**Kick-off: radiotherapy linear accelerator with patient couch**

We sell radiotherapy equipment through regional dealers, who install and service it. Their hospitals want to replace worn-out machines in existing bunkers. We need a linear accelerator that treats from any direction round the patient, with its couch, an imager for the treatment beam, and a separate kV X-ray source and imager at right angles to it.

- **Volume and cost:** 400 a year; works cost up to €700,000.
- **Bunker:** 4.4 m wide, 2.8 m high, 3.6 m free behind the isocentre. The concrete slab lies 200 mm under the finished floor. Isocentre at most 1.4 m above that floor. Installed mass up to 10 t.
- **Supply:** 400 V three-phase, 30 kW.
- **Beam:** 6 MV X-rays, source 1,000 mm from the isocentre to match planning data. A full turn round the patient in 70 s or less, with the beam axis within 1 mm of the isocentre.
- **Field:** up to 400 × 400 mm at the isocentre, following a tumour's outline in steps of 6 mm or finer. At most 2% of the beam may pass where the field is closed.
- **Space:** at least 400 mm between isocentre and treatment head.
- **Couch:** 200 kg patient. Surface from 720 mm or lower up to at least 1,550 mm; at least 200 mm to each side, 900 mm lengthwise and 80° each way about the isocentre. The last 600 mm at the head end free of metal. Sag under the patient at most 5 mm.
- **Safety:** IEC 60601-1 and 60601-2-1; scales to IEC 61217. Touching the patient with the treatment head or an imaging unit must stop every drive.
- **Duty:** 40 patients a day for ten years. Dealers' engineers must be able to change worn drives with hand tools, without taking gantry or couch out of the room.

**Design reasoning**

**1. Load cases**

Three cases size the structure: the gantry on its side, with the head hanging off a long arm; the couch run out with 200 kg (1,962 N) near the isocentre; and the couch at its lowest, where a lift has the least leverage.

**2. The accelerating guide slopes through the gantry**

The guide has 66 cells of 35 mm and five shorter buncher cells, 2,450 mm in all. Upright over the target it would reach 3,450 mm above the isocentre; the ceiling leaves about 1,560. Laid level at the target's height, it would cut into the running face of a drum 1,000 mm in radius. At 22.5° it falls 2,450 × sin 22.5° = 938 mm, so the gun ends near the gantry's axis. A flight tube and three pairs of magnet poles bring the beam onto the target.

The magnetron rides on the drum, so no microwave joint has to turn.

**3. Two rims on wheels carry the gantry**

One precision slewing ring of about 2 m would also do, but the cost aim speaks against it. Two flame-cut steel rims, 1,000 mm in radius and 50 thick, stand 900 mm apart on four 280 mm wheels. With about 5,740 kg turning (estimate), each wheel carries on average 56.3 kN / (4 cos 35°) = 17 kN on two bearings of 166 kN static rating each.

The arm has 30 mm sides. An 8 mm floor and lid close its front part into a box, because open sides would twist when the gantry lies over. Its cover reaches 1,162 mm from the axis. With the isocentre at 1,240 it clears the floor by over 70 mm.

**4. Leaves above, jaws below**

Jaws alone cannot follow an outline. I put 160 leaves 350 mm under the target: 1.75 mm pitch projects to 1.75 / 0.35 = 5 mm. At the jaws' level the same step needs 2.35 mm, so each bank would be 188 mm wide instead of 140.

Each leaf has its own small motor. Two jaws 77 mm thick close the other direction. Each is 185 mm long, so its tail still covers the primary cone when it is fully over.

Leaves, jaws and shields are steel, which serves the cost aim and costs shielding (see the check).

**5. One panel arm, used twice**

Both detectors hang on the same folding arm, which halves the number of designs. Two stages of 240 and 360 mm bring the panel's middle into the isocentre's plane. The kV tube slides by hand on two 50 mm bars.

**6. A double scissor lifts the couch**

The brief asks for 830 mm of travel; I take 1,100. At the same angles a single scissor needs 1,360 mm links even for 830, on a pedestal 1,100 long. A telescopic column would need several stages in the low closed height. Two stacked scissors with 900 mm links fit. Boxes of 120 × 60 × 6 between the inner links resist roll when the patient lies to one side.

At the bottom the deck moves 7.2 mm for each millimetre of screw, so 6,400 N at the deck puts 46 kN on the screw (rated 47.1) and its thrust bearing (50).

The top is a foam core between 2 mm laminate skins. The metal under it ends 670 mm before its head end.

**7. What each axis needs and has**

- **Gantry:** about 370 N m out of balance (estimate) and 5,740 kg × 0.8² m² × 0.105 rad/s² = 385 N m to reach 6°/s in 1 s; 3,000 N m available. The pulley sees 3,000 / 15.5 = 194 N m; the reducer gives 300.
- **Head rotation:** both jaws to one side, 25.7 kg × 0.15 m × 9.81 = 38 N m, about 43 with the leaf banks to one side as well; 110 available.
- **Jaw:** 252 N of weight; 500 available. **Leaf:** 2 N; 15 available. **Leaf carriage:** about 180 N with its leaves; 500 available.
- **Panel fold:** about 185 N m drawn in and 390 run out (estimates); 8,000 N × 0.059 m = 470 at the worse end.
- **Panel shift:** about 290 N; 500 available. **Panel reach:** about 410 N with the arm folded, when its slides can stand upright; 500 available.
- **Lift:** 46 kN × 10 mm / 2π = 73 N m, or 3.7 at the motor through 20:1, before losses; the motor gives 4.8. After the patient, 6,400 − 1,962 N leaves 450 kg for deck, slides and links.
- **Couch slides:** sideways, about 360 kg brought to 45 mm/s in 0.2 s takes 81 N, plus seal drag; 480 available.
- **Turntable:** about 1,500 kg m² (estimate) brought to 6°/s in 1 s takes 157 N m, plus friction; 1,000 available.
- **Long-slide bearings:** 1,962 N × 0.97 m / (0.1 m × 2) = 9.5 kN each from the patient's overhang, about 12.5 with the slide; 52.8 static.
- **Sideways-slide bearings:** 250 mm to one side, (1,962 N + about 1,570 N of slides) × 0.25 m / (3 × 0.062 m) = 4.7 kN on a block, plus about 1.9 from the overhang; rated 11.4. That is 1.7 times the load; whether it gives the safety factor IEC 60601-1 asks of patient supports must be worked out, and larger blocks fitted if not.

**8. Cables, hoses and stopping**

Five cables and hoses lie in an energy chain that rolls between a reel and a trough behind the drum. Head cables loop inside the slewing ring. Couch cables pass through the pit, the foot and the hollow column brake, then climb the scissors.

The head's touch ring, both panel lids and the tube's hoop sit on sprung switches. These and the stop buttons form one hard-wired loop that drops the contactors, so the spring brakes fall.

**Making, at 400 a year**

- Rims, arm sides, links: flame-cut plate, welded, then ground or reamed. Both rims are ground in one setting.
- Guide cells: turned copper with spigots that centre them, furnace-brazed.
- Large covers: vacuum-formed ABS, with draft and round edges. Injection tools of this size would not pay.
- Slide covers: laser-cut, bent aluminium.
- Leaves: laser-cut and ground. Jaws: milled.
- Frames and posts: sawn tube and bar.
- Bought: slewing rings, rails, ball screws, gearmotors, detectors, X-ray tube, microwave and vacuum units.

**Assembly and service**

1. Set the pit and turntable; level the base on four jack screws, grout it and tie it to the pit.
2. Lower the drum onto its wheels, wind the belt round it and join its ends; weld up the fascia frame.
3. Finish the guide on the bench, lower it into the open arm, aim it and screw on the lid.
4. Bolt and dowel the arm to the drum; add counterweights, target, shields and power units.
5. Hang the head; fit the face, covers, kV tube, panel arms and fascia.
6. Build foot, column, lift, slides and top.

A leaf motor unscrews alone once the head cover and the socket block behind it are off. The turntable drive slides out once the right half of the floor surround is lifted.

**Check against the brief**

- Room: met; 3,940 mm wide, 2,470 high, 3,164 behind the isocentre. Isocentre height: met, 1,240. The 200 mm slab step: met.
- Mass: to be tested; the estimate is 8,070 kg, but the pieces with steel shielding add up to about 8,900. Tungsten, lead and the counterweight they call for come on top.
- Supply: to be tested. The main consumers add up to about 29 kVA before the magnet supplies. That leaves 1 for these, so the kV generator (11 kVA) must not charge while the treatment beam is on.
- Source distance: met, 1,000 mm. 6 MV output: to be tested.
- Full turn: met, 60 s at rated speed.
- Beam axis within 1 mm: to be tested; the arm's own sag is estimated at 0.23 mm.
- Field size: **missed**, 382 × 389 mm. The round leaf and jaw faces cut into the field; 3.4 and 2.8 mm more opening would cure the sides; the corners stay cut off by the primary cone, which is 490 mm across. Leaf carriages and jaws must get that travel. A question to the buyer: may the corners stay cut off? A 566 mm cone would need a larger filter, ion chamber and jaws.
- Outline steps: met, 5 mm.
- Closed field at 2%: **missed**. With a tenth-value thickness of about 100 mm in steel, a 90 mm leaf passes 10^−0.9 = 13%. Clinical use needs tungsten alloy and lead here. A tungsten jaw would weigh about 577 N, so its 500 N drive must grow too. Turning the head would take 577 N × 0.15 m = 87 N m for the jaws, about 96 with tungsten leaves; whether its 110 still suffice depends on the slewing ring's friction, which must be measured.
- Space under the head: met, 450 mm.
- Couch payload: to be tested; at the bottom the lift screw carries 46 of its rated 47.1 kN, which leaves little reserve. Screw, nut and thrust bearing must grow until they carry their load with the safety factor IEC 60601-1 asks of patient supports. At 650 mm the jack passes the box between the lower inner links by only 3 mm, so the lift must then stop at 700: that gives about 20 mm, and with 5.5 mm of deck travel for each millimetre of screw the load falls to 6,400 N × 5.5 = 35 kN. Heights: met, 650 to 1,750 mm, and still met from 700. Sideways: met, 250 each way. Lengthwise: met, 1,000. Rotation: met, 95° each way. Metal-free end: met in the top itself, 670; with the top drawn right back, the control pads' aluminium floors lie under its edges from 471 mm on; the pads must move outward, clear of the top.
- Couch sag: to be tested, and at risk. The top alone bends about 4 mm under half the patient spread over its free end (laminate at 8 GPa). Slides and lift add to this, so carbon-fibre skins, dearer but several times as stiff, must replace the laminate.
- Touch stops: **missed** at the sides. The switches guard the head's underside, the detectors' faces and the tube's hoop; the head's sides have none. Pressure-sensitive strips round the head, the lids' edges and the tube's cover must join the stop loop.
- Standards, ten-year duty and hand-tool service: to be tested.
- Cost: not costed. Served by the welded rims, the shared panel arm and formed covers. Tungsten, lead and carbon fibre will add to it, so the costing against €700,000 must include them.
- Also weak: a run-out detector sags an estimated 5 mm along the beam; what this does to the image's scale and position must be worked out, and the arm stiffened if software can't correct it. Each jaw is pushed 165 mm off centre, so 252 N × 0.165 m = 42 N m twists its two rail blocks. In tungsten it is 577 N × 0.165 m = 95 N m, so each jaw must get a second pair of blocks.

None of these changes is in the model that follows yet. Denser shielding, touch strips and a stronger lift hold up its release, since without them a patient could be hurt.

design.py (build123d, millimetres) builds the pieces and their assembly, and ends with product, the parts list, where each made piece names the folder of its shop programs. Its other words: bodies: what moves as one, the first standing still; joins: how the copies of a body hold; joints: a tree, each at 0 in the pose drawn; stops: copies that meet at the end of a range; loops: pins that close a linkage; couples: gears, screws, belts and cables; cables: drawn only; order: each copy with the way it comes from, and how far; show: about six seconds of the product at work; stands: false if it is held, hung or bolted down; mounted: what a wall, door or bench holds; slings: cloth or cord fast to two bodies; carries: the load of its use; yearly: how many are made in a year; spec: the ratings, loads, sizes and flows of such a product; drives: what moves each axis; tools: tool points with their payload; tolerances: datums, sizes and fits that matter, by piece. Part 1 of 7:

FILE: design.py
"""Drum-gantry radiotherapy accelerator with kV and MV imagers and a scissor couch.

Sizes are given in the room axes of IEC 61217 (+y toward the gantry) from the finished floor under the isocentre. The machine stands
on the bunker's concrete slab, PIT lower, and the floor is then made up around it; SITE puts that slab at z = 0.
Sizes that end in _H are heights over the isocentre.
"""
import functools
import math
from collections import defaultdict
from contextlib import contextmanager

from build123d import *


# ---- Room and fascia
ISO = 1240
PIT = 200
SITE = Pos(0, 0, PIT) * Rot(0, 0, 90)
FASCIA_Y, FASCIA_HALF, FASCIA_TOP, FASCIA_T, SKIRTING = 1195, 1970, 2430, 3, 12
FRAME_W, FRAME_D, FRAME_WALL, FRAME_X = 60, 40, 3, (1300, 1940)
POST_DEEP, FRAME_RING_R, FRAME_RING_BOX, TOP_RAIL_HIGH, SILL_HIGH, SILL_STAY_X = 80, 1050, 25, 100, 50, 420
MONITOR_X, MONITOR_Z, MONITOR_W, MONITOR_HIGH, MONITOR_T, POD_DEEP = 1585, 1437, 380, 310, 28, 70
FACE_CABLE_HOLE, FASCIA_CABLE_HOLE, GLAND_X, GLAND_Z = 44, 14, (-1580, -1556), 1260
VESA = 100  # VESA MIS-D, four M4
HANDSET_X, HANDSET_TOP, HANDSET_L = (-1622, -1514), 1268, 255

# ---- Rotating face
FACE_Y, FACE_R, FACE_T, FACE_GAP, DISC_R = 1190, 1040, 3, 6, 790
BEZEL_R, BEZEL_HIGH, BEZEL_PORT, LENS_R, HALO_R = 435, 30, 640, 355, (245, 305)
SEAM = 0.4  # half of the gap between two covers
COVER_T, LARGE_COVER_T, ARM_COVER_T = 4, 6, 8

# ---- Arm cover. Rows: y, heights of crown, shoulder, crease and belly, radii at shoulder and crease
ARM_ROWS = [
    (-340, 1146, 1098, 848, 826, 50, 22),
    (-87, 1160, 1108, 852, 828, 60, 24),
    (166, 1162, 1104, 840, 812, 80, 32),
    (419, 1152, 1086, 792, 754, 110, 50),
    (672, 1128, 1054, 680, 618, 150, 80),
    (925, 1088, 1008, 555, 492, 200, 115),
    (1178, 1030, 950, 478, 438, 250, 150),
]
FLANK_X, FLANK_H, FLANK_SPREAD, FLANK_LEAN = 345, 850, 0.05, 0.12  # the flanks are flat
ROOT_BLEND = 5  # where a cheek or an ear grows out of its cover
SEAM_DRAFT = 0.025  # slope of crown and belly at the seam
NOSE_Y, NOSE_R, NOSE_H, NOSE_EDGE = -440, 1100, 930, 20

# ---- Base, wheels and drum
BEAM_BOX, BEAM_WALL, BED_T, BED_X, BED_W = 180, 8, 20, (-900, 1200), 1100  # 20 is left under the beams for levelling and grout
RIM_R, RIM_T, RIM_Y = 1000, 50, (1280, 2180)
TIE_R, TIE_BOX, TIE_WALL, POST_SUNK = 840, 120, 8, 20
WHEEL_R, WHEEL_W, WHEEL_ANGLE = 140, 80, 35
WHEEL_BEARING, WHEEL_SEAT = (60, 110, 28), 109.96  # 22212 in P7, since the outer ring turns
FORK_T, FORK_GAP = 30, 100
BELT_Y, BELT_R, BELT_W, BELT_T, BELT_TOOTH, PULLEY_R, PULLEY_AT = 1700, 960, 40, 10, 6, 61, (1010, 260)  # HTD 14M; over the take-up its cord runs 6642 to 6668
DRIVE_FOOT, DRIVE_BOLTS, BELT_TAKE_UP, TENSION_SCREW_L = (340, 180, 20), (260, 120), 12, 60
THRUST_R, THRUST_Z, THRUST_PLATE_T, THRUST_THROW = 26, 237, 20, 1
SIDE_TRACK_W, SIDE_TRACK_DEEP = 30, 0.4
LEVEL_FOOT, LEVEL_SCREWS, LEVEL_GAP, LEVEL_SCREW_L, SOLE_T = (200, 120, 30), 60, 10, 80, 40  # each foot goes 8 down and 12 up
WEIGHT_T, WEIGHT_COUNT, WEIGHT_R, WEIGHT_H = 50, 6, 940, -520
WEIGHT_STUDS, WEIGHT_STUD_L, WEIGHT_STUD_BITE = [(-560, -620), (-200, -780), (200, -780), (560, -620)], 370, 42
BAY_X, BAY_H, BAY_FLANGE, BAY_BOLTS = 560, (-180, 300), 440, 400
REEL_Y, REEL_R, REEL_W, REEL_T = 2900, 660, 200, 4
TROUGH_R, TROUGH_T, CRADLE_HALF, CRADLE_T, CHAIN_HIGH, CHAIN_ENDS = 1000, 3, 600, 10, 40, (184, 140)  # the chain's ends: angles on trough and reel
REEL_HOLE, REEL_WAYS = 28, [(2950, 96), (2976, 84), (3002, 96), (3030, 84), (3056, 96)]  # y and angle of the supply, the signal cable, two hoses and the stop loop
REEL_STAYS = [(-420, -460), (420, -460), (-200, 590), (200, 590)]
WHEEL_X = (RIM_R + WHEEL_R) * math.sin(math.radians(WHEEL_ANGLE))
WHEEL_Z = ISO - (RIM_R + WHEEL_R) * math.cos(math.radians(WHEEL_ANGLE))
TRACK_Y = [y + RIM_T / 2 for y in RIM_Y]
DRUM_BACK = RIM_Y[1] + RIM_T

# ---- Beam arm and beam line. S runs along the guide, from the beam axis toward the gun
SLOPE = 22.5
TARGET_H = 1000
ARM_X, ARM_T, ARM_UNDER, TAIL_UNDER, TAIL_OVER = 170, 30, 62, 110, 230
ARM_FRONT, ARM_TOP_H = -210, 1080
NOSE_PLATE_H, NOSE_PLATE_T = 865, 40
ARM_BACK = ((400, ARM_TOP_H), (RIM_Y[0], 830))  # the sloping top edge of the sides
ARM_LID_Y, ARM_LID_L, ARM_FLOOR_S, ARM_SKIN_T, ARM_LID_PITCH = 590, 660, (400, 1240), 8, 100
SHIELD_T, SHIELD_LAYERS, SHIELD_Y, SHIELD_TOP_H, SHIELD_FOOT, SHIELD_PLAY = 40, 3, (-150, 160), 1144, (55, 30), 3
CORNER_SHIELD, CORNER_SHIELD_Y, NOSE_LANE_H = (138, 166), (-121, 171), 1069
BULKHEAD_T, BULKHEAD_S, ARM_END = 20, (620, 1640, 2060, 2440, 2820), 2860
CELLS, CELL_PITCH, CELL_D, CELL_BORE, IRIS_D, IRIS_T = 66, 35, 100, 82.3, 24, 5  # each cell's bore gives it a third of a wave at 2856 MHz
CELL_SPIGOT, CELL_LAP = 91, 3
BUNCHER = {"Buncher cell C": (31.5, 82.53, 2), "Buncher cell B": (28, 82.82, 2), "Buncher cell A": (21, 83.68, 1)}  # pitch, bore and count: the wave runs at 0.9, 0.8 and 0.6 c
JACKET_D, JACKET_WALL, JACKET_S, JACKET_RING_L, NIPPLE_D, NIPPLE_BORE, NIPPLE_L = 114.3, 3, (503, 2897), 10, 12, 9, 30
SADDLE_T, SADDLE_SCREWS, SADDLE_FLOAT, COIL_SCREWS = 15, (85, 45), 2, (236, 60)
GUIDE_S, COUPLER_L, COUPLER_W, COUPLER_HIGH = 480, 60, 150, 120
FEED_AT, SLOT_AT, COUPLING_SLOT, SLOT_WALL, FEED_CORNER = 28, 25, (32, 22), 3, 3.5
CELL_STACK = [("Guide cell", CELL_PITCH)] * CELLS + [(piece, pitch) for piece, (pitch, _, count) in BUNCHER.items() for _ in range(count)]
GUIDE_END = GUIDE_S + sum(pitch for _, pitch in CELL_STACK)
CF_D, CF_CIRCLE, CF_T, CF_RECESS, CF_KNIFE, CF_BITE, CF_GASKET = 70, 58.7, 12, (48.3, 1.75), 41.9, 0.4, (48.2, 36.8, 2)  # DN40 CF
TEE_D, TEE_BORE, TEE_L, TEE_AT, TEE_BRANCH, PUMP_HIGH = 38, 35, 118, 70, 63, 200
FEED_W, FEED_HIGH, FEED_WALL, FEED_L = 76, 38, 2, 70  # WR284
FLIGHT_D, FLIGHT_R, FLIGHT_DROP, FLIGHT_RUN, FLIGHT_JOG, SLALOM = 16, 40, 35, 130, 60, 45
PRIMARY_D, PRIMARY_L, TARGET_BLOCK, TARGET_L, TARGET_SOCKET, TARGET_WATER_Y = 100, 85, (56, 64), 20, 10, -22
BEAM_SPREAD, NOSE_BORE = 0.245, 68  # the primary cone is 490 across at the isocentre
POLE_GAP, POLE_D, COIL_L, BEND_POLE_AT = 10, (80, 50), 100, (25, TARGET_H + 55)
COS, SIN = math.cos(math.radians(SLOPE)), math.sin(math.radians(SLOPE))
JOG = 2 * FLIGHT_R * (1 - math.cos(math.radians(SLALOM))) + FLIGHT_JOG * math.sin(math.radians(SLALOM))
GUIDE_H = TARGET_H + FLIGHT_DROP + (FLIGHT_R * (1 + SIN) - JOG) / COS  # where the guide's axis meets the beam axis

# ---- Head
TOUCH_H, TOUCH_T, TOUCH_R, TOUCH_MOUNT = 450, 10, 338, 12
TOUCH_TRAVEL, SWITCH_THREAD, SWITCH_L, GUARD_SWING = 10, 16, 18, 3  # a guard trips within 1.5, and the gantry stands 6 further on
HEAD_R, HEAD_H, CHEEK_X, CHEEK_H, BUTTON_H = 342, (525, 770), 405, 728, 559
HEAD_FACE_HIGH, BEAM_PORT = HEAD_H[0] - 1 - TOUCH_H - TOUCH_T - TOUCH_MOUNT, 340
COLLAR_R, COLLAR_T, COLLAR_H = 328, 2, (773, 855)
TOP_PLATE_H, TOP_PLATE_T, DECK_H, DECK_T = 800, 20, 577, 12
PILLARS, FACE_POSTS = (140, 536), (490, 160)
LEAVES, LEAF_PITCH, LEAF_GAP, LEAF_L, LEAF_HIGH, LEAF_TIP_R, LEAF_H = 80, 1.75, 0.09, 155, 90, 170, 650
LEAF_FOCUS = TARGET_H - LEAF_H
LEAF_ANGLE, LEAF_TILT = math.degrees(LEAF_PITCH / LEAF_FOCUS), 0.5  # the fan is tilted, so that no gap looks at the target
TONGUE_T, TONGUE_HIGH, GROOVE_W, GROOVE_SPAN, LEAF_LUG = 0.98, 2, 1.04, LEAF_HIGH - 0.25, (4, 2)  # a leaf has 0.06 of play across and 0.1 in height
LEAF_TRAVEL, LEAF_ROWS, LEAF_ROW_PITCH, LEAF_NUT = 70, 8, 10, (8, 3.6, 1.45)
LEAF_OUT = (15, 40)  # of the middle and the outermost leaves
CARRIAGE_L, CARRIAGE_X, CARRIAGE_RANGE = 150, 72, (-49, 3)
CRADLE_X, LEAF_GUIDE_T, BANK_HALF, CARRIAGE_HALF, GUIDE_SCREWS = (6, 72), 4, 81, 100, (181, 50)
JAW_H, JAW_T, JAW_L, JAW_HALF, JAW_Y, JAW_RANGE, JAW_FACE_R = 491, 77, 185, 100, 70, (-126, 24), 135  # fully over the axis, its tail still covers the primary cone
HEAD_GAUGE, HEAD_SCREW, WING_HALF, WING_T = 125, 165, 182, 15
WEDGE_Y, WEDGE_TRAVEL, WEDGE_W, WEDGE_T, WEDGE_HEEL = 120, 120, 90, (2, 21), 25
CAROUSEL_OFFSET, CAROUSEL_DROP, CAROUSEL_T, FILTER_D, FILTER_RIM = 62, 20, 8, 72, (78, 2.5)
INDEX_R, INDEX_L, INDEX_DIMPLE = 22, 23, 5
FILTER_CONE = [(32, 1), (24, 5.5), (14.5, 12.5), (7, 16.5), (1, 19)]  # radius and height over the rim
CHAMBER_DROP, CHAMBER_T = CAROUSEL_DROP + 6, 17
MIRROR_H, MIRROR_TILT, MIRROR_HALF, MIRROR_FLANGE_T, CAMERA_Y, CAMERA_HIGH = 758, 40, 60, 7, 290, 112

# ---- Panel arms, measured from the fold axis; w points to the gantry axis
FOLD_Y, MV_FOLD_R, KV_FOLD_R, KV_OFFSET = 1000, 710, 646, 115
HOUSING_BACK, HOUSING_DEEP, HOUSING_HALF, EAR_HALF, NOTCH_HALF, NOTCH_W = 180, 225, 420, 470, 346, -65
PANEL_W, PANEL_L, PANEL_HIGH, PANEL_Y, PANEL_TOP = 660, 700, 80, -400, 145
LID_LEDGE, HOUSING_SLOT, HOUSING_SLOT_W, HOUSING_PORTS, EAR_PORT, EAR_PORT_AT = (15, 35), (52, 16), -245, (18, -370), 26, (100, -25)
STAGE_T, ARM_PLATE_W, MOUNT_T, KNUCKLE_X, LEVER_R, ACTUATOR_FOOT = 10, -40, 30, 210, 90, (85, -350)
FOLD_BOX, ARM_RIB_X, ARM_RIB_T, ARM_RIB_Y, ARM_RIB_HIGH = (50, 100, 6), 144, 8, -400, (70, 30)
CLEVIS_GAP, CLEVIS_T, CLEVIS_GRIP, LUG_RIB = 19.6, 15, 50, (200, 33)
CHEEK_T, FOLD_SHIM = 25, 1
MOUNT_POSTS = [(x, w) for x in (-310, 310) for w in (-190, -10)]
REACH, HOLDER_TRAVEL, SHIFT = 240, 360, 115
HOLDER_Y = -190

# ---- kV tube
FOCUS_X, TUBE_Y, TUBE_BACK = 1000, 400, 290
BAR_X, BAR_H, BAR_D, BOSS_Y = 850, 205, 50, 985
TUBE_COVER, TUBE_COVER_SHIFT, TUBE_FRONT, TUBE_REAR = (500, 580, 235, 130), 50, 70, 280
YOKE_Y, YOKE_T, SLEEVE_D, BAR_BUSH, BUFFER_T = 100, 20, 90, (62, 70), 8
CASSETTE_W, CASSETTE_L, CASSETTE_SEAT, CASSETTE_PORT, KV_PORT, BAR_PORT, CHAIN_PORT = 42, 128, 30, 170, 80, 72, 44
CASSETTE_T, KV_APERTURE, HANDLE_U = 10, (38, 38), 33
CASSETTE_SHIFTS = {"Small field cassette": 0, "Cassette": 11, "Large field cassette": 18.2}  # of the window, for the panel at 0, 115 and 190
BOWTIE_T, BOWTIE_R, BOWTIE_WAIST, BOWTIE_U = 15, 36, 3, (-41.7, 25)
CASSETTE_PINS, CASSETTE_MAGNETS = [(-12, 55), (12, -55)], [(-12, -53), (12, 53)]
BAR_L = RIM_Y[0] + RIM_T + BUFFER_T - YOKE_Y - YOKE_T

# ---- Turntable and foot
SURROUND_HALF, SURROUND_Y, FLOOR_TOP, SURROUND_T = 740, (-868, 738), 3, 5
TURN_R, TURN_T, TURN_TRIM = 660, 40, 690
PIT_T, PIT_POST, STOOL_BEAM, STOOL_R, STOOL_T, STOOL_ANCHORS = 6, 20, (270, 60, 70), (310, 425), 30, (265, 465)
STOOL_ANGLES = [22.5 + 45 * k for k in range(8)]
TURN_DRIVE_ANGLE, TURN_DRIVE_R, TURN_DRIVE_PLATE, TURN_DRIVE_RAIL, TURN_DRIVE_SCREWS = -50, (430, 720), (230, 10), (200, 40, 92), (672, 702)
FOOT_HALF, FOOT_Y, FOOT_Z, FOOT_T, FOOT_PAD = 290, (-1295, -420), (8, 85), 40, 10
FOOT_NOTCH_R, FOOT_NOTCH_Y, FOOT_NOSE_LEAN, FOOT_POSTS = 750, -458, 20, (440, 590)
FOOT_RIB_T, FOOT_PAD_SIZE, FOOT_SCREWS = 20, (420, 140), [(340, 90), (250, 90), (160, 90)]
COLUMN_Y, COLUMN_PORT = -1000, 390
BRAKE_D, BRAKE_BORE, COLUMN_DOG_T, COLUMN_DOG_R, COLUMN_DOG_THROW = 204, 80, 15, 223, 17
LOCK_AT, LOCK_D, LOCK_STROKE, LOCK_GAP = (93, -1240), 20, 12, 2

# ---- Lift
PEDESTAL_HALF, PEDESTAL_L, PEDESTAL_Y, PEDESTAL_CORNER = 290, 1100, -1205, 45
PEDESTAL_Z, PEDESTAL_T, KERB_HIGH = 98, 15, 40
PLEATS, PLEAT_DEEP, PACKED_PLEATS, PACKED_PITCH = 13, 42, 3, 46
LIFT_DECK_Z, LIFT_DECK_T = 682, 15
TOP_Z, TOP_LOW, TOP_HIGH = 988, 650, 1750
LINK_L, LINK_W, LINK_T, LINK_X, LINK_GAP, PIVOT_Y, PIVOT_HIGH = 900, 60, 30, 138, 1.6, -755, 35
LINK_BELLY, LINK_TAPER, LIFT_TRACK_T, PIVOT_GRIP, PIVOT_SUNK = 78, 150, 20, 40, 8
JACK_AT, JACK_PIN, JACK_EYE, JACK_BOX, JACK_MOTOR_X = (70, 840), 50, 38, 100, 76
INNER_T, TORSION_BOX, TORSION_AT, LINK_TIE_D, ROLLER_AXLE_D = 50, (120, 60, 6), (730, 100), 45, 30
KEEPER, KEEPER_SCREWS, ROLLER_FLANGE = (76, 24, 5), (-12, 12, 44), (64, 3.1, 4)
PIVOT_Z = PEDESTAL_Z + PEDESTAL_T + PIVOT_HIGH
STAGE_RISE = (LIFT_DECK_Z - PIVOT_HIGH - PIVOT_Z) / 2
LINK_ANGLE = math.degrees(math.asin(STAGE_RISE / LINK_L))
LINK_SPAN = LINK_L * math.cos(math.radians(LINK_ANGLE))
INNER_X, OUTER_X = LINK_X + LINK_T - INNER_T, LINK_X + LINK_T + LINK_GAP
LIFT_TRACK_X = OUTER_X + LINK_T + LINK_GAP
PUSH_TUBE_L, LIFT_THREAD_L, LIFT_NUT_L, LIFT_NUT_FLANGE = 626, 630, 110, 12  # the nut travels 511

# ---- Couch slides and top
SLIDE_HALF, SLIDE_L, SHEET_T, BEND_R = 330, 1170, 2, 3
APRON_Z, APRON_FLARE, HOUSING_Z = (614, 700), 20, (703, 816)
CROSS_Z, SLIDE_PLATE_T, LATERAL_RAILS, LONG_GAUGE = 775, 15, (-380, 328, 380), 233
LONG_BLOCK_Y, SLIDE_STOP, LONG_STOP_AT, LATERAL_STOP_X, LATERAL_STOP_Y, TOP_BEAM_W = (441, 541), (40, 60, 25), (120, 460), 258, (-40, -225), 40
PAD_X, APRON_SOCKETS, APRON_SOCKET_Z, SLIDE_SOCKETS, SLIDE_SOCKET_Z = 292, (-170, -100, 190), 658, (-40, 20, 295), 740
APRON_CAP_X, APRON_CAP_Z = -210, (636, 670)
LATERAL, LONG_RANGE = 250, (-10, 990)
SKIRT_HALF, SKIRT_L, SKIRT_Z = 318, 1220, (819, 912)
TRAY_Y, TRAY_HIGH = (-1870, -590), 30
TRAY_LEAN, TRAY_GRIP, APRON_TAB = 8, (120, 12), (90, 16)
TOP_HALF, TOP_Y, TOP_T, SKIN_T, EDGE_W, INDEX_PITCH = 265, (-1840, 75), 44, 2, 35, 140

# ---- Bought units
# Profile rails and their blocks: rail width and height, height over the block, block width and length, its hole pitch, screw
RAILS = {20: (20, 15.5, 28, 42, 50, 32, 5), 25: (23, 18, 33, 48, 59, 35, 6), "25 heavy": (23, 22, 36, 48, 84, 35, 6)}
RAIL_PITCH = 60
RAIL_L = {"Head rail": 500, "Wedge rail": 200, "Reach rail": 430, "Holder rail": 560, "Shift rail": 400, "Lateral rail": 630, "Long rail": 1210}
SCREW_L = {"Head": 200, "Reach": 290, "Holder": 410}
# Worm gearmotors: box side and depth, shaft diameter and length, motor diameter and length, screw
WORMS = {"Gantry": (180, 140, 35, 80, 110, 300, 12), "Turntable": (130, 90, 25, 58, 80, 220, 8), "Collimator": (70, 50, 12, 78, 45, 140, 5), "Slide": (70, 50, 12, 47, 45, 150, 5)}
KEYS = {8: (2, 1), 12: (4, 1.8), 25: (8, 3.3), 35: (10, 3.3)}  # DIN 6885: width, depth in the hub
# Slewing rings: bore, race and outer radius, height, module, teeth
RINGS = {"Turntable": (350, 395, 450, 55, 5, 180), "Collimator": (165, 195, 240, 45, 2, 240), "Column": (105, 148, 190, 45, 0, 0)}
RING_STEP = 5
MODULE, PINION_TEETH, LARGE_PINION_TEETH, GEAR_W = 2, 20, 18, 20
RACK_L = {"Lateral": 580, "Long": 1080}
# Metric screws: pitch, clearance hole, cap head, socket, button head
METRIC = {3: (0.5, 3.4, 5.5, 2.5, 5.7), 4: (0.7, 4.5, 7, 3, 7.6), 5: (0.8, 5.5, 8.5, 4, 9.5), 6: (1, 6.6, 10, 5, 10.5), 8: (1.25, 9, 13, 6, 14),
          10: (1.5, 11, 16, 8, 17.5), 12: (1.75, 13.5, 18, 10, 21), 16: (2, 17.5, 24, 14, 28), 20: (2.5, 22, 30, 17, 35)}
LENGTHS = (6, 8, 10, 12, 14, 16, 18, 20, 22, 25, 30, 35, 40, 45, 50, 55, 60, 65, 70, 75, 80, 85, 90, 100, 110, 120)
WASHERS = {6: (12, 6.4, 1.6), 8: (24, 8.4, 2), 20: (37, 21, 3)}  # ISO 7089; M8 to ISO 7093
SHOULDERS = {25: (20, 27, 36, 16), 16: (12, 18, 24, 11), 10: (8, 13, 16, 7)}  # ISO 7379: thread and its length, head diameter and height
BOARD_L, BOARD_W, BOARD_T, BOARD_HOLES, BOARD_LIFT = 100, 60, 1.6, (92, 52), 5

UP, DOWN, FORE, AFT, RIGHT, LEFT = (0, 0, 1), (0, 0, -1), (0, -1, 0), (0, 1, 0), (1, 0, 0), (-1, 0, 0)
LOW, HIGH = (Align.CENTER, Align.CENTER, Align.MIN), (Align.CENTER, Align.CENTER, Align.MAX)
SIDES = (1, -1)


# ======== Features that many pieces share
HOLES = defaultdict(dict)  # each piece's drilled, reamed and tapped holes; the joints under "Layout" enter them


def at(x=0, y=0, z=0, way=UP):
    """A frame whose z points that way; on upright frames y points up."""
    across = {UP: RIGHT, DOWN: RIGHT, FORE: RIGHT, AFT: LEFT, RIGHT: AFT, LEFT: FORE}[way]
    return Location(Plane((x, y, z), across, way))


def polar(r, angle):
    return r * math.cos(math.radians(angle)), r * math.sin(math.radians(angle))


def circle_of(r, count, start=0):
    return [polar(r, start + 360 * k / count) for k in range(count)]


def corners(width, height, x=0, y=0):
    return [(x + i * width / 2, y + j * height / 2) for i in SIDES for j in SIDES]


def on_guide(s, over=0):
    """y and height of a point at s along the guide and so far over its axis."""
    return s * COS + over * SIN, GUIDE_H - s * SIN + over * COS


def turned(*profile):
    """A solid of revolution about z from (radius, z) points."""
    with BuildPart() as part:
        with BuildSketch(Plane.XZ):
            with BuildLine():
                Polyline(*profile, close=True)
            make_face()
        revolve(axis=Axis.Z)
    return part.part


@functools.cache
def hole_form(d, depth, tap, tap_depth, countersink):
    mouth, air = (tap or d) / 2, 0.01
    wall = [(0, -air), *([(countersink / 2 + air, -air), (mouth, countersink / 2 - mouth)] if countersink else [(mouth, -air)])]
    if tap and tap_depth < depth:
        return turned(*wall, (mouth, tap_depth), (d / 2, tap_depth), (d / 2, depth), (0, depth + 0.3 * d))
    return turned(*wall, (mouth, depth), (0, depth))


def drill_holes(piece):
    """Cuts the piece's hole series out of the part that is being built."""
    forms = [Plane(h["at"], z_dir=h["along"]) * hole_form(h["d"], h["depth"], h["tap"], h["tap_depth"], h["countersink"]) for h in HOLES[piece].values()]
    if forms:
        add(forms, mode=Mode.SUBTRACT)


def rod(frame, d, length, mode=Mode.ADD):
    """Adds a cylinder that stands on the frame to the part that is being built."""
    with Locations(frame):
        Cylinder(d / 2, length, align=LOW, mode=mode)


def block(x, y, z, mode=Mode.ADD):
    """Adds a box between pairs of coordinates to the part that is being built."""
    with Locations((sum(x) / 2, sum(y) / 2, sum(z) / 2)):
        Box(abs(x[1] - x[0]), abs(y[1] - y[0]), abs(z[1] - z[0]), mode=mode)


def both(half):
    return -half, half


def plate(piece, width, height, thick, corner=3, windows=(), bores=()):
    """A rectangular plate; windows are (x, y, width, height), bores (x, y, d)."""
    with BuildPart() as part:
        with BuildSketch():
            RectangleRounded(width, height, corner) if corner else Rectangle(width, height)
            for x, y, w, h in windows:
                with Locations((x, y)):
                    RectangleRounded(w, h, min(w, h) / 8, mode=Mode.SUBTRACT)
            for x, y, d in bores:
                with Locations((x, y)):
                    Circle(d / 2, mode=Mode.SUBTRACT)
        extrude(amount=thick)
        drill_holes(piece)
    return part.part


def ring(piece, outside, inside, length):
    """A disc, ring, round bar or tube, by its diameters."""
    with BuildPart() as part:
        with BuildSketch():
            Circle(outside / 2)
            if inside:
                Circle(inside / 2, mode=Mode.SUBTRACT)
        extrude(amount=length)
        drill_holes(piece)
    return part.part


def box_tube(piece, width, height, wall, length):
    with BuildPart() as part:
        with BuildSketch():
            RectangleRounded(width, height, 2 * wall)
            RectangleRounded(width - 2 * wall, height - 2 * wall, wall, mode=Mode.SUBTRACT)
        extrude(amount=length)
        drill_holes(piece)
    return part.part


def lathed(piece, *profile):
    with BuildPart() as part:
        add(turned(*profile))
        drill_holes(piece)
    return part.part


def folded(piece, line, length):
    """Sheet bent along z; line is the middle of its thickness, from corner to corner."""
    with BuildPart() as part:
        with BuildSketch():
            with BuildLine():
                FilletPolyline(*line, radius=BEND_R + SHEET_T / 2)
            trace(line_width=SHEET_T)
        extrude(amount=length, dir=UP)
        drill_holes(piece)
    return part.part


def mound(foot, crest, high, edge, wall):
    """A drafted form from one outline up to another, with a round edge; less the wall, it is the room inside a formed cover."""
    with BuildPart() as part:
        loft([foot, Pos(0, 0, high - wall) * crest], ruled=True)
        fillet(part.faces().sort_by(Axis.Z)[-1].edges(), edge - wall)
    return part.part


def insets(lean, high, wall):
    """How far foot and crest of a drafted wall's inner face lie within the outer foot."""
    across = wall * math.hypot(1, lean / high)
    return across, across + lean * (high - wall) / high


def oblong(width, length, corner, inset=0):
    with BuildSketch() as outline:
        RectangleRounded(width - 2 * inset, length - 2 * inset, corner - inset)
    return outline.face()


def tray_form(width, length, corner, high, lean, edge, wall):
    return mound(*(oblong(width, length, corner, inset) for inset in insets(lean, high, wall)), high, edge, wall)


def dish_form(radius, high, lean, edge, wall):
    foot, crest = insets(lean, high, wall)
    with BuildPart() as part:
        add(turned((0, 0), (radius - foot, 0), (radius - crest, high - wall), (0, high - wall)))
        fillet(part.faces().sort_by(Axis.Z)[-1].edges(), edge - wall)
    return part.part


def gear_outline(module, teeth):
    """Involute teeth of 20 degrees with a gap on +x; the backlash is a twentieth of the module."""
    pitch_r, pressure = module * teeth / 2, math.radians(20)
    base_r, root_r, tip_r = pitch_r * math.cos(pressure), pitch_r - 1.25 * module, pitch_r + module

    def half_tooth(r):
        roll = math.acos(min(1, base_r / r))
        return math.degrees((math.pi / 2 - 0.05) / teeth + math.tan(pressure) - pressure - math.tan(roll) + roll)

    foot = half_tooth(root_r) + math.degrees(0.2 * module / root_r) * (base_r > root_r)
    edges = []
    for k in range(teeth):
        middle = (k + 0.5) * 360 / teeth
        for side in SIDES:
            root, waist, base, pitch, tip = (polar(r, middle + side * (half_tooth(r) if r > root_r else foot)) for r in (root_r, pitch_r - 0.86 * module, base_r, pitch_r, tip_r))
            edges += [Edge.make_line(root, waist), Edge.make_line(waist, base), Edge.make_three_point_arc(base, pitch, tip)] if base_r > root_r else [Edge.make_line(root, tip)]
        edges.append(Edge.make_line(*(polar(tip_r, middle + side * half_tooth(tip_r)) for side in SIDES)))
        edges.append(Edge.make_line(polar(root_r, middle + foot), polar(root_r, middle + 360 / teeth - foot)))
    return Face(Wire(edges))


# ======== Covers of the gantry
def flank(y, h):
    """Half the width of the arm cover."""
    return FLANK_X + FLANK_SPREAD * (y - ARM_ROWS[0][0]) - FLANK_LEAN * (h - FLANK_H)


def arm_section(row, wall=0, lift=0, drop=0):
    y, crown, shoulder, crease, belly, upper_r, lower_r = row
    crown, shoulder, crease, belly = crown - drop, shoulder - drop, crease + lift, belly + lift
    high, low = flank(y, shoulder), flank(y, crease)
    with BuildSketch(Plane.XZ.offset(-y)) as section:
        with BuildLine():
            for side in SIDES:
                TangentArc((0, belly), (side * low, crease), tangent=(side, SEAM_DRAFT))
                Line((side * low, crease), (side * high, shoulder))
                TangentArc((0, crown), (side * high, shoulder), tangent=(side, -SEAM_DRAFT))
        make_face()
        fillet(section.vertices().group_by(Axis.Y)[-2], upper_r)
        fillet(section.vertices().group_by(Axis.Y)[1], lower_r)
        if wall:
            offset(amount=-wall)
    return section.sketch.face()


@functools.cache
def arm_form(wall):
    sections = []
    for k, row in enumerate(ARM_ROWS):
        a, b = ARM_ROWS[max(k - 1, 0)], ARM_ROWS[min(k + 1, len(ARM_ROWS) - 1)]
        lift, drop = (wall * (math.hypot(1, (b[i] - a[i]) / (b[0] - a[0])) - 1) for i in (4, 1))
        sections.append(arm_section(row, wall, lift, drop))
    with BuildPart() as form:
        loft(sections)
    return form.part


def arm_half(side):
    """The room inside one half of the arm cover."""
    return split(arm_form(ARM_COVER_T), bisect_by=Plane((0, 0, 0), z_dir=(side, 0, 0)))


def arm_cover(piece, side):
    with BuildPart() as cover:
        add(arm_form(0))
        add(arm_form(ARM_COVER_T), mode=Mode.SUBTRACT)
        split(bisect_by=Plane((side * SEAM, 0, 0), z_dir=(side, 0, 0)))
        rod(at(z=HEAD_H[0]) * Rot(0, 0, 90 + 90 * side), 2 * COLLAR_R + 12, COLLAR_H[1] + 12 - HEAD_H[0], Mode.SUBTRACT)
        drill_holes(piece)
    return cover.part


def make_right_arm_cover():
    return arm_cover("Right arm cover", 1)


def make_left_arm_cover():
    return arm_cover("Left arm cover", -1)


@functools.cache
def nose_form(wall):
    deep = ARM_ROWS[0][0] - NOSE_Y + 10
    with BuildPart() as form:
        loft([arm_section(ARM_ROWS[0], wall), Pos(0, -deep, 0) * arm_section(ARM_ROWS[0], wall + FLANK_SPREAD * deep)], ruled=True)
        with Locations(Pos(0, NOSE_Y + NOSE_R, NOSE_H) * Rot(0, 0, 90)):
            Sphere(NOSE_R - wall, mode=Mode.INTERSECT)
        fillet(form.faces().filter_by(GeomType.SPHERE)[0].edges(), NOSE_EDGE - 4 - wall)
    return form.part


def make_nose_cover():
    with BuildPart() as cover:
        add(nose_form(0))
        add(nose_form(ARM_COVER_T), mode=Mode.SUBTRACT)
        split(bisect_by=Plane.XZ.offset(2 * SEAM - ARM_ROWS[0][0]))
        drill_holes("Nose cover")
    return cover.part


@functools.cache
def head_form(wall, past=0):
    """Half of the head's drum with the cheek over one bank of leaf motors."""
    with BuildPart() as form:
        with BuildSketch(Plane.XY.offset(HEAD_H[0] - past)) as plan:
            with BuildLine():
                ThreePointArc((300, -222), (CHEEK_X, 0), (300, 222))
                Polyline((300, 222), (180, 240), (180, -240), (300, -222))
            make_face()
            fillet(plan.vertices(), 25)
            if wall:
                offset(amount=-wall)
        extrude(amount=HEAD_H[1] - HEAD_H[0] + past)
        split(bisect_by=Plane(Pos(CHEEK_X, 0, CHEEK_H - wall) * Rot(0, 2, 0)), keep=Keep.BOTTOM)  # draft
        fillet(form.faces().sort_by(Axis.Z)[-1].edges(), 16 - wall)
        rod(at(z=HEAD_H[0] - past) * Rot(0, 0, 180), 2 * (HEAD_R - wall), HEAD_H[1] - HEAD_H[0] + 2 * past)
        on_drum = form.edges().filter_by(lambda edge: abs(math.hypot(*tuple(edge @ 0.5)[:2]) - HEAD_R + wall) < 0.01)
        fillet([edge for edge in on_drum if (edge @ 0.5).X > 0 and HEAD_H[0] < (edge @ 0.5).Z < HEAD_H[1]], ROOT_BLEND + wall)
        split(bisect_by=Plane.YZ.offset(SEAM))
    return form.part


def make_head_cover():
    with BuildPart() as cover:
        add(head_form(0))
        add(head_form(COVER_T, past=15), mode=Mode.SUBTRACT)
        drill_holes("Head cover")
    return cover.part


def head_face_form(wall):
    return dish_form(HEAD_R - 2, HEAD_FACE_HIGH, 30, 20, wall)


def make_head_face():
    with BuildPart() as cover:
        add(head_face_form(0))
        add(head_face_form(COVER_T), mode=Mode.SUBTRACT)
        rod(at(), BEAM_PORT, 100, Mode.SUBTRACT)
        drill_holes("Head face")
    return cover.part


def make_beam_window():
    return ring("Beam window", 390, 0, 0.5)


def make_touch_ring():
    with BuildPart() as guard:
        with BuildSketch():
            Circle(TOUCH_R)
            Circle(TOUCH_R - 24, mode=Mode.SUBTRACT)
            for x, y in corners(*FACE_POSTS):
                with Locations((1.11 * x, 1.11 * y)):
                    SlotOverall(88, 30, rotation=math.degrees(math.atan2(y, x)))
        extrude(amount=TOUCH_T)
        drill_holes("Touch ring")
    return guard.part


def hoop(piece, radius, thick, high, gap=0.2):
    """A rolled band with its seam on +y."""
    with BuildPart() as band:
        with BuildSketch(Plane.XZ.rotated((0, 0, 90 + gap / 2))):
            with Locations((radius - thick, 0)):
                Rectangle(thick, high, align=Align.MIN)
        revolve(axis=Axis.Z, revolution_arc=360 - gap)
        drill_holes(piece)
    return band.part


def make_head_collar():
    return hoop("Head collar", COLLAR_R, COLLAR_T, COLLAR_H[1] - COLLAR_H[0])


IMAGER_POSTS = [(x, w - MV_FOLD_R) for x, w in MOUNT_POSTS] + [(w - KV_FOLD_R, KV_OFFSET - x) for x, w in MOUNT_POSTS]
TUBE_BASE_POSTS = [(700, h) for h in both(130)]


def face_sheet(piece, outer, inner, side):
    with BuildPart() as sheet:
        with BuildSketch():
            Circle(outer)
            Circle(inner, mode=Mode.SUBTRACT)
            with Locations((0, 680)):
                RectangleRounded(2 * (ARM_X + ARM_T) + 30, 460, 10, mode=Mode.SUBTRACT)  # the arm passes here
            with Locations((BAR_X, BAR_H), (BAR_X, -BAR_H)):
                Circle(SLEEVE_D / 2 + 4, mode=Mode.SUBTRACT)
            with Locations(*IMAGER_POSTS):
                Circle(22, mode=Mode.SUBTRACT)
            with Locations(*TUBE_BASE_POSTS):
                Circle(12, mode=Mode.SUBTRACT)
            with Locations((side * (outer + SEAM), 0)):
                Rectangle(2 * outer, 2 * outer + 10, mode=Mode.INTERSECT)
        extrude(amount=FACE_T)
        drill_holes(piece)
    return sheet.part


def make_right_face_ring():
    return face_sheet("Right face ring", FACE_R, DISC_R - 50, 1)


def make_left_face_ring():
    return face_sheet("Left face ring", FACE_R, DISC_R - 50, -1)


def make_right_face_disc():
    return face_sheet("Right face disc", DISC_R, 120, 1)


def make_left_face_disc():
    return face_sheet("Left face disc", DISC_R, 120, -1)


def bezel_form(wall):
    return dish_form(BEZEL_R + 2, BEZEL_HIGH, 28, 40, wall)


def make_centre_bezel():
    with BuildPart() as bezel:
        add(bezel_form(0))
        add(bezel_form(LARGE_COVER_T), mode=Mode.SUBTRACT)
        rod(at(), BEZEL_PORT, 2 * BEZEL_HIGH, Mode.SUBTRACT)
        rod(at(z=SEAM), 2 * BEZEL_R, 2 * BEZEL_HIGH, Mode.INTERSECT)
        drill_holes("Centre bezel")
    return bezel.part


def make_centre_lens():
    return ring("Centre lens", 2 * LENS_R, 0, 3)


def make_light_diffuser():
    return ring("Light diffuser", 2 * HALO_R[1], 2 * HALO_R[0], 2)


# ======== Covers of the imagers
def housing_outline(inset):
    with BuildSketch() as outline:
        with BuildLine():
            ThreePointArc((-HOUSING_HALF, -340), (0, -425), (HOUSING_HALF, -340))
            Polyline((HOUSING_HALF, -340), (HOUSING_HALF, 46), (-HOUSING_HALF, 46), (-HOUSING_HALF, -340))
        make_face()
        fillet(outline.vertices(), 36)
        if inset:
            offset(amount=-inset)
    return outline.face()


@functools.cache
def housing_form(wall):
    with BuildPart() as form:
        add(mound(*(housing_outline(inset) for inset in insets(12, HOUSING_DEEP, wall)), HOUSING_DEEP, 16, wall))
        add(Pos(0, -140) * tray_form(2 * EAR_HALF, 340, 32, 140, 8, 16, wall))  # the ears
        fillet(form.edges().filter_by(Edge.is_interior), ROOT_BLEND + wall)
    return form.part


def make_imager_housing():
    with BuildPart() as cover:
        add(housing_form(0))
        add(housing_form(LARGE_COVER_T), mode=Mode.SUBTRACT)
        with BuildSketch():
            with Locations((0, NOTCH_W + 100)):
                RectangleRounded(2 * NOTCH_HALF, 200, 12)  # the arm folds through this notch
            with Locations((0, HOUSING_SLOT_W)):
                SlotOverall(*HOUSING_SLOT, rotation=90)
        extrude(amount=HOUSING_DEEP, mode=Mode.SUBTRACT)
        drill_holes("Imager housing")
    return cover.part


def make_hinge_strip():
    return plate("Hinge strip", 2 * NOTCH_HALF, 26, 3)


FLARE_L, FLARE_HIGH, NECK_HALF = 470, 88, 165


def flare_outline(inset):
    with BuildSketch() as outline:
        with BuildLine():
            Polyline((0, -50), (338, -50), (338, 60))
            ThreePointArc((338, 60), (215, 230), (NECK_HALF, FLARE_L + 50))
            Line((NECK_HALF, FLARE_L + 50), (0, FLARE_L + 50))
            mirror(about=Plane.YZ)
        make_face()
        fillet([v for v in outline.vertices() if abs(v.X) > 1], 30)
        if inset:
            offset(amount=-inset)
    return outline.face()


@functools.cache
def flare_form(wall):
    return mound(*(flare_outline(inset) for inset in insets(6, FLARE_HIGH, wall)), FLARE_HIGH, 12, wall)


def make_imager_arm_cover():
    with BuildPart() as cover:
        add(flare_form(0))
        add(flare_form(COVER_T), mode=Mode.SUBTRACT)
        block(both(400), (0, FLARE_L), both(200), Mode.INTERSECT)
        drill_holes("Imager arm cover")
    return cover.part


REACH_COVER_L, REACH_COVER_HIGH = 225, 74


def reach_form(wall):
    return tray_form(2 * NECK_HALF - 6, REACH_COVER_L + 40, 24, REACH_COVER_HIGH, 5, 12, wall)


def make_reach_cover():
    with BuildPart() as cover:
        add(reach_form(0))
        add(reach_form(COVER_T), mode=Mode.SUBTRACT)
        block(both(200), (20 - REACH_COVER_L / 2, REACH_COVER_L), both(200), Mode.INTERSECT)
        drill_holes("Reach cover")
    return cover.part


@functools.cache
def panel_form(wall):
    """The lid's crown stands on a wider skirt."""
    wide, high = LID_LEDGE
    with BuildPart() as form:
        add(tray_form(PANEL_W, PANEL_L, 45, high, 3, 12, wall))
        add(tray_form(PANEL_W - 2 * wide, PANEL_L - 2 * wide, 45 - wide, PANEL_HIGH, 4, 12, wall))
        fillet(form.edges().filter_by(Edge.is_interior), 2 + wall)
    return form.part


def make_panel_lid():
    with BuildPart() as cover:
        add(panel_form(0))
        add(panel_form(COVER_T), mode=Mode.SUBTRACT)
        drill_holes("Panel lid")
    return cover.part


def make_panel_gaiter():
    """Closes the gap under the lid, which slides down over it at a touch."""
    with BuildPart() as gaiter:
        with BuildSketch():
            RectangleRounded(PANEL_W - 14, PANEL_L - 14, 38)
            RectangleRounded(PANEL_W - 60, PANEL_L - 60, 15, mode=Mode.SUBTRACT)
        extrude(amount=8)
    return gaiter.part


def tube_outline(width, height, rear_r, front_r, inset):
    """Round toward the gantry (-x), squarer toward the couch."""
    with BuildSketch() as outline:
        Rectangle(width - 2 * inset, height - 2 * inset)
        fillet(outline.vertices().group_by(Axis.X)[0], rear_r - inset)
        fillet(outline.vertices().group_by(Axis.X)[-1], front_r - inset)
    return Pos(-TUBE_COVER_SHIFT, 0) * outline.face()


@functools.cache
def tube_front_form(wall):
    """z points to the isocentre, x away from the gantry; the dish lies on the beam."""
    with BuildPart() as form:
        add(mound(*(tube_outline(*TUBE_COVER, inset) for inset in insets(14, TUBE_FRONT, wall)), TUBE_FRONT, 22, wall))
        add(turned((0, 10 - wall), (92 + 0.4 * wall, 10 - wall), (162 + 1.4 * wall, TUBE_FRONT + 10), (0, TUBE_FRONT + 10)), mode=Mode.SUBTRACT)
        fillet(form.faces().sort_by(Axis.Z)[-1].inner_wires()[0].edges(), 16 - wall)
    return form.part


def bar_notches(x):
    for h in both(BAR_H):
        rod(at(0, h, 0, RIGHT if x > 0 else LEFT), BAR_PORT, abs(x), Mode.SUBTRACT)


def make_tube_front_cover():
    with BuildPart() as cover:
        add(tube_front_form(0))
        add(tube_front_form(COVER_T), mode=Mode.SUBTRACT)
        rod(at(), CASSETTE_PORT, 20, Mode.SUBTRACT)
        bar_notches(-400)
        drill_holes("Tube front cover")
    return cover.part


@functools.cache
def tube_rear_form(wall):
    crest = Pos(-25 - 0.07 * wall, 0) * tube_outline(330 + 0.4 * wall, 545, 130 + 0.3 * wall, 70, 0.93 * wall)
    with BuildPart() as form:
        add(Rot(0, 0, 180) * mound(tube_outline(*TUBE_COVER, 1.03 * wall), crest, TUBE_REAR, 45, wall))
    return form.part


def make_tube_rear_cover():
    with BuildPart() as cover:
        add(tube_rear_form(0))
        add(tube_rear_form(COVER_T), mode=Mode.SUBTRACT)
        bar_notches(400)
        drill_holes("Tube rear cover")
    return cover.part


TUBE_BASE_HIGH, TUBE_BASE_Y = 65, FACE_Y - 10
CHAIN_AT = (100, 110)
BOSS_HIGH = TUBE_BASE_Y - BOSS_Y + 8

@functools.cache
def tube_base_form(wall):
    with BuildPart() as form:
        add(Pos(-35, 0) * tray_form(390, 620, 36, TUBE_BASE_HIGH, 8, 14, wall))
        add(Pos(-250, -115) * tray_form(200, 120, 56, 45, 5, 12, wall))
        add([Pos(0, h) * dish_form(90, BOSS_HIGH, 30, 10, wall) for h in both(BAR_H)])
    return form.part


def make_tube_base_cover():
    with BuildPart() as cover:
        add(tube_base_form(0))
        add(tube_base_form(COVER_T), mode=Mode.SUBTRACT)
        for h in both(BAR_H):
            rod(at(0, h), BAR_PORT, 300, Mode.SUBTRACT)
        rod(at(*CHAIN_AT), CHAIN_PORT, 100, Mode.SUBTRACT)
        drill_holes("Tube base cover")
    return cover.part


# ======== Covers of the couch
def foot_outline(side, nose, corner):
    """So far within the cover's lower edge. The nose is hollow between two toes."""
    with BuildSketch() as outline:
        with Locations((0, (FOOT_Y[0] - FOOT_Y[1]) / 2 + side)):
            Rectangle(2 * (FOOT_HALF - side), -FOOT_Y[0], align=(Align.CENTER, Align.MIN))
        with Locations((0, FOOT_NOTCH_Y + FOOT_NOTCH_R - sum(FOOT_Y) / 2)):
            Circle(FOOT_NOTCH_R + nose, mode=Mode.SUBTRACT)
        fillet(outline.vertices(), corner)
    return outline.face()


def foot_form(wall):
    high = FOOT_Z[1] - FOOT_Z[0]
    return mound(*(foot_outline(side, nose, 40 - side) for side, nose in zip(insets(6, high, wall), insets(FOOT_NOSE_LEAN, high, wall))), high, 12, wall)


def make_foot_cover():
    with BuildPart() as cover:
        add(foot_form(0))
        add(foot_form(LARGE_COVER_T), mode=Mode.SUBTRACT)
        rod(at(0, COLUMN_Y - sum(FOOT_Y) / 2), COLUMN_PORT, 100, Mode.SUBTRACT)
        drill_holes("Foot cover")
    return cover.part


def pedestal_corners(inset=0):
    x, y, cut = PEDESTAL_HALF - inset, PEDESTAL_L / 2 - inset, PEDESTAL_CORNER - inset * (2 - math.sqrt(2))
    return [(x, cut - y), (x, y - cut), (x - cut, y), (cut - x, y), (-x, y - cut), (-x, cut - y), (cut - x, -y), (x - cut, -y)]


BELLOWS_Z = PEDESTAL_Z + PEDESTAL_T + KERB_HIGH
BELLOWS_FRAME = 6


def make_bellows():
    high = LIFT_DECK_Z - BELLOWS_Z
    crests = [BELLOWS_FRAME + k * PACKED_PITCH for k in range(PACKED_PLEATS + 1)]
    crests += [crests[-1] + k * (high - BELLOWS_FRAME - crests[-1]) / (PLEATS - PACKED_PLEATS) for k in range(1, PLEATS - PACKED_PLEATS + 1)]
    folds = [fold for a, b in zip(crests, crests[1:]) for fold in ((a, 0), ((a + b) / 2, PLEAT_DEEP))] + [(crests[-1], 0)]
    outer, inner = ([Wire.make_polygon([(x, y, z) for x, y in pedestal_corners(inset + cloth)]) for z, inset in folds] for cloth in (0, 2))
    with BuildPart() as bellows:
        add(Solid.make_loft(outer, ruled=True))
        add(Solid.make_loft(inner, ruled=True), mode=Mode.SUBTRACT)
        with BuildSketch(Plane.XY, Plane.XY.offset(high - BELLOWS_FRAME)):
            Polygon(*pedestal_corners(), align=None)
            Rectangle(456, 1040, mode=Mode.SUBTRACT)
        extrude(amount=BELLOWS_FRAME)
        drill_holes("Bellows")
    return bellows.part


def hoop_path():
    points = pedestal_corners(-2.5)
    return FilletPolyline((points[0][0], 1), *points[1:], points[0], (points[0][0], -1), radius=10)


def wire_form(path, d, wall=0):
    with BuildPart() as wire:
        with BuildSketch(Plane(path @ 0, z_dir=path % 0)):
            Circle(d / 2)
            if wall:
                Circle(d / 2 - wall, mode=Mode.SUBTRACT)
        sweep(path=path)
    return wire.part


def make_bellows_hoop():
    return wire_form(hoop_path(), 5)


MIDDLE = SHEET_T / 2
APRON_LINE = [(SLIDE_HALF - MIDDLE, 0), (SLIDE_HALF - MIDDLE, -20), (SLIDE_HALF + APRON_FLARE - MIDDLE, -66), (SLIDE_HALF + APRON_FLARE - MIDDLE, APRON_Z[0] - APRON_Z[1])]
HOUSING_LINE = [(SLIDE_HALF - MIDDLE, 0), (SLIDE_HALF - MIDDLE, HOUSING_Z[1] - HOUSING_Z[0] - MIDDLE), (SLIDE_HALF - 70, HOUSING_Z[1] - HOUSING_Z[0] - MIDDLE)]
SKIRT_LINE = [(SEAM, MIDDLE - SKIRT_L / 2), (SKIRT_HALF - MIDDLE, MIDDLE - SKIRT_L / 2), (SKIRT_HALF - MIDDLE, SKIRT_L / 2 - MIDDLE), (SEAM, SKIRT_L / 2 - MIDDLE)]


def make_apron_side():
    return folded("Apron side", APRON_LINE, SLIDE_L - 2 * SHEET_T)


def make_apron_tab():
    return plate("Apron tab", *APRON_TAB, 5)


def apron_end(piece):
    half = [(x + MIDDLE, z) for x, z in APRON_LINE]
    with BuildPart() as end:
        with BuildSketch():
            Polygon(*half[::-1], *((-x, z) for x, z in half), align=None)
        extrude(amount=SHEET_T)
        drill_holes(piece)
    return end.part


def make_apron_foot_end():
    return apron_end("Apron foot end")


def make_apron_head_end():
    return apron_end("Apron head end")


def make_slide_side_cover():
    return folded("Slide side cover", HOUSING_LINE, SLIDE_L - 2 * SHEET_T)


def slide_end(piece):
    high = HOUSING_Z[1] - HOUSING_Z[0]
    with BuildPart() as end:
        with BuildSketch():
            RectangleRounded(2 * SLIDE_HALF, high, 4, align=(Align.CENTER, Align.MIN))
            with Locations((0, high)):
                RectangleRounded(2 * LONG_GAUGE + 60, 36, 4, mode=Mode.SUBTRACT)  # rails and rack pass here
        extrude(amount=SHEET_T)
        drill_holes(piece)
    return end.part


def make_slide_foot_cover():
    return slide_end("Slide foot cover")


def make_slide_head_cover():
    return slide_end("Slide head cover")


def make_skirt():
    return folded("Skirt", SKIRT_LINE, SKIRT_Z[1] - SKIRT_Z[0])


def top_tray_form(wall):
    return tray_form(2 * SKIRT_HALF + 4, TRAY_Y[1] - TRAY_Y[0], 60, TRAY_HIGH, TRAY_LEAN, 14, wall)


def make_top_tray():
    with BuildPart() as tray:
        add(top_tray_form(0))
        add(top_tray_form(LARGE_COVER_T), mode=Mode.SUBTRACT)
        block(both(TRAY_GRIP[0] / 2), (TRAY_Y[0] - TRAY_Y[1], 0), (0, TRAY_GRIP[1]), Mode.SUBTRACT)  # hand grip at the foot end
        drill_holes("Top tray")
    return tray.part


TOP_L, CORE_T = TOP_Y[1] - TOP_Y[0], TOP_T - 2 * SKIN_T


def make_top_skin():
    return plate("Top skin", 2 * TOP_HALF, TOP_L, SKIN_T)


def make_top_edge():
    return plate("Top edge", EDGE_W, TOP_L, CORE_T, corner=0)


def make_top_end():
    return plate("Top end", 2 * (TOP_HALF - EDGE_W), EDGE_W, CORE_T, corner=0)


def make_top_core():
    return plate("Top core", 2 * (TOP_HALF - EDGE_W), TOP_L - 2 * EDGE_W, CORE_T, corner=0)


# ======== Fascia
def make_fascia_panel():
    with BuildPart() as panel:
        with BuildSketch():
            with Locations((SEAM, SKIRTING - ISO)):
                Rectangle(FASCIA_HALF - SEAM, FASCIA_TOP - SKIRTING, align=Align.MIN)
            Circle(FACE_R + FACE_GAP, mode=Mode.SUBTRACT)
        extrude(amount=FASCIA_T)
        drill_holes("Fascia panel")
    return panel.part


def make_fascia_apron():
    with BuildPart() as panel:
        with BuildSketch():
            with BuildLine():
                Polyline((SEAM, -1150), (SEAM, SKIRTING - ISO), (FASCIA_HALF, SKIRTING - ISO), (FASCIA_HALF, -30))
                ThreePointArc((FASCIA_HALF, -30), (1420, -160), (1010, -570))
                ThreePointArc((1010, -570), (570, -1000), (SEAM, -1150))
            make_face()
        extrude(amount=FASCIA_T)
    return panel.part


def make_fascia_crescent():
    inner = FACE_R + FACE_GAP + 2
    with BuildPart() as trim:
        with BuildSketch():
            with BuildLine():
                ThreePointArc(polar(inner, 161), polar(inner, 120), polar(inner, 72))
                Line(polar(inner, 72), polar(inner + 12, 72))
                ThreePointArc(polar(inner + 12, 72), polar(1105, 125), polar(1198, 162.5))
                Line(polar(1198, 162.5), polar(inner, 161))
            make_face()
        extrude(amount=2)
    return trim.part


def pod_form(wall):
    return tray_form(560, 440, 70, POD_DEEP, 10, 16, wall)


def make_monitor_pod():
    with BuildPart() as pod:
        add(pod_form(0))
        add(pod_form(COVER_T), mode=Mode.SUBTRACT)
        split(bisect_by=Plane.XY.offset(SEAM))
        drill_holes("Monitor pod")
    return pod.part


# ======== Standard parts and bought units
def socket(across_flats, top, deep):
    with BuildSketch(Plane.XY.offset(top - deep)) as hexagon:
        RegularPolygon(across_flats / 2, 6, major_radius=False)
    extrude(hexagon.sketch, amount=deep, mode=Mode.SUBTRACT)


def screw_of(kind, d, length):
    """ISO 4762 cap, ISO 7380 button or ISO 10642 countersunk screw."""
    _, _, cap, key, button = METRIC[d]
    head, top = {"Cap": ([(d / 2, 0), (cap / 2, 0), (cap / 2, d)], d),
                 "Button": ([(d / 2, 0), (button / 2, 0), (button / 2, 0.17 * d), (0.42 * d, 0.55 * d)], 0.55 * d),
                 "Countersunk": ([(d / 2, -0.62 * d), (1.12 * d, 0)], 0)}[kind]
    with BuildPart() as screw:
        add(turned((0, -length), (d / 2, -length), *head, (0, top)))
        socket(key if kind == "Cap" else 0.62 * d, top, 0.55 * d if kind == "Cap" else 0.35 * d)
    return screw.part


def hexagon_screw(d, length, across_flats, high):
    """ISO 4017, threaded up to the head."""
    with BuildPart() as screw:
        with BuildSketch():
            RegularPolygon(across_flats / 2, 6, major_radius=False)
        extrude(amount=high)
        rod(at(way=DOWN), d, length)
    return screw.part


def make_levelling_screw():
    return hexagon_screw(20, LEVEL_SCREW_L, 30, 12.5)


def make_tension_screw():
    return hexagon_screw(12, TENSION_SCREW_L, 18, 7.5)


def shoulder_screw(d, grip):
    thread, length, head, high = SHOULDERS[d]
    with BuildPart() as screw:
        add(turned((0, -length), (thread / 2, -length), (thread / 2, 0), (d / 2 - 0.02, 0), (d / 2 - 0.02, grip), (head / 2, grip), (head / 2, grip + high), (0, grip + high)))
        socket(d / 2, grip + high, high / 2)
    return screw.part


def make_pivot_screw():
    return shoulder_screw(25, PIVOT_GRIP)


def make_actuator_screw():
    return shoulder_screw(16, CLEVIS_GRIP)


def make_actuator_nut():
    return nut_of(18, 12, 12)


def make_actuator_washer():
    return ring("Actuator washer", 24, 13, 2.5)


def make_stop_screw():
    return shoulder_screw(10, COLUMN_DOG_T + 1)


def make_pivot_bush():
    flange, end = LINK_GAP - 1.5, LINK_GAP + 20
    return lathed("Pivot bush", (12.5, flange), (17.5, flange), (17.5, LINK_GAP), (14, LINK_GAP), (14, end - 0.5), (13.5, end), (12.5, end))


def make_fold_shim():
    """Its thickness is chosen at assembly, so that the welded arm has 0.2 of end play between the welded cheeks."""
    return ring("Fold shim", 35, 25.1, FOLD_SHIM)


def make_bar_bush():
    return ring("Bar bush", BAR_BUSH[0] + 0.04, BAR_D + 0.04, BAR_BUSH[1])


def make_bar_buffer():
    return ring("Bar buffer", BAR_D + 15, BAR_D + 2, BUFFER_T)


def make_column_brake():
    r, top = BRAKE_D / 2, RINGS["Column"][3] - RING_STEP
    return lathed("Column brake", (BRAKE_BORE / 2, 0), (r, 0), (r, top), (62.2, top), (62.2, 32), (82.2, 32), (82.2, 22), (BRAKE_BORE / 2, 22))


def make_column_brake_hub():
    r, top = BRAKE_BORE / 2, RINGS["Column"][3]
    return lathed("Column brake hub", (r, 22), (82, 22), (82, 32), (62, 32), (62, top), (r, top))


def make_column_lock():
    """A spring drives its bolt into the foot when the couch is in line; the solenoid lifts it together with the brake."""
    r = LOCK_D / 2 + 0.03
    with BuildPart() as case:
        add(unit("Column lock", [(both(24), both(28), (0, 6))], [(at(), 40, 60)]))
        add(turned((0, 0), (r, 0), (r, 10), (13.1, 10), (13.1, 30 + LOCK_STROKE), (0, 30 + LOCK_STROKE)), mode=Mode.SUBTRACT)
    return case.part


def make_column_lock_bolt():
    r, tip = LOCK_D / 2 - 0.02, -PEDESTAL_T - LOCK_STROKE
    return lathed("Column lock bolt", (0, tip), (r - 1, tip), (r, tip + 2), (r, 10), (13, 10), (13, 30), (0, 30))


def make_column_grommet():
    return grommet("Column grommet", BRAKE_BORE, BRAKE_BORE - 6)


def make_copper_gasket():
    """As the two knife edges leave it."""
    outside, inside, half = (v / 2 for v in CF_GASKET)
    side = [(inside, half), (CF_KNIFE / 2, half), (CF_KNIFE / 2, half - CF_BITE), (CF_KNIFE / 2 + CF_BITE / math.tan(math.radians(20)), half), (outside, half)]
    return lathed("Copper gasket", *side, *((r, -z) for r, z in side[::-1]))


def knife_edge(frame):
    """Cuts the gasket's recess and the knife edge of a DN40 CF flange into the face that looks along the frame's z."""
    r, deep, tip = CF_RECESS[0] / 2, CF_RECESS[1], CF_GASKET[2] / 2 - CF_BITE
    add(frame * turned((0, 0), (r, 0), (r, -deep), (CF_KNIFE / 2, -tip), (CF_KNIFE / 2, -deep), (0, -deep)), mode=Mode.SUBTRACT)


TEE_PORTS = (at(z=TEE_L), at(0, TEE_BRANCH, TEE_AT, AFT))


def make_pumping_tee():
    with BuildPart() as tee:
        rod(at(z=-CELL_LAP), TEE_D, TEE_L)
        rod(at(z=TEE_AT, way=AFT), TEE_D - 1, TEE_BRANCH - CF_T)
        for port in TEE_PORTS:
            rod(port * Pos(0, 0, -CF_T), CF_D, CF_T)
            knife_edge(port)
        rod(at(z=-CELL_LAP), TEE_BORE, TEE_L + CELL_LAP, Mode.SUBTRACT)
        rod(at(z=TEE_AT, way=AFT), TEE_BORE - 1, TEE_BRANCH, Mode.SUBTRACT)
        drill_holes("Pumping tee")
    return tee.part
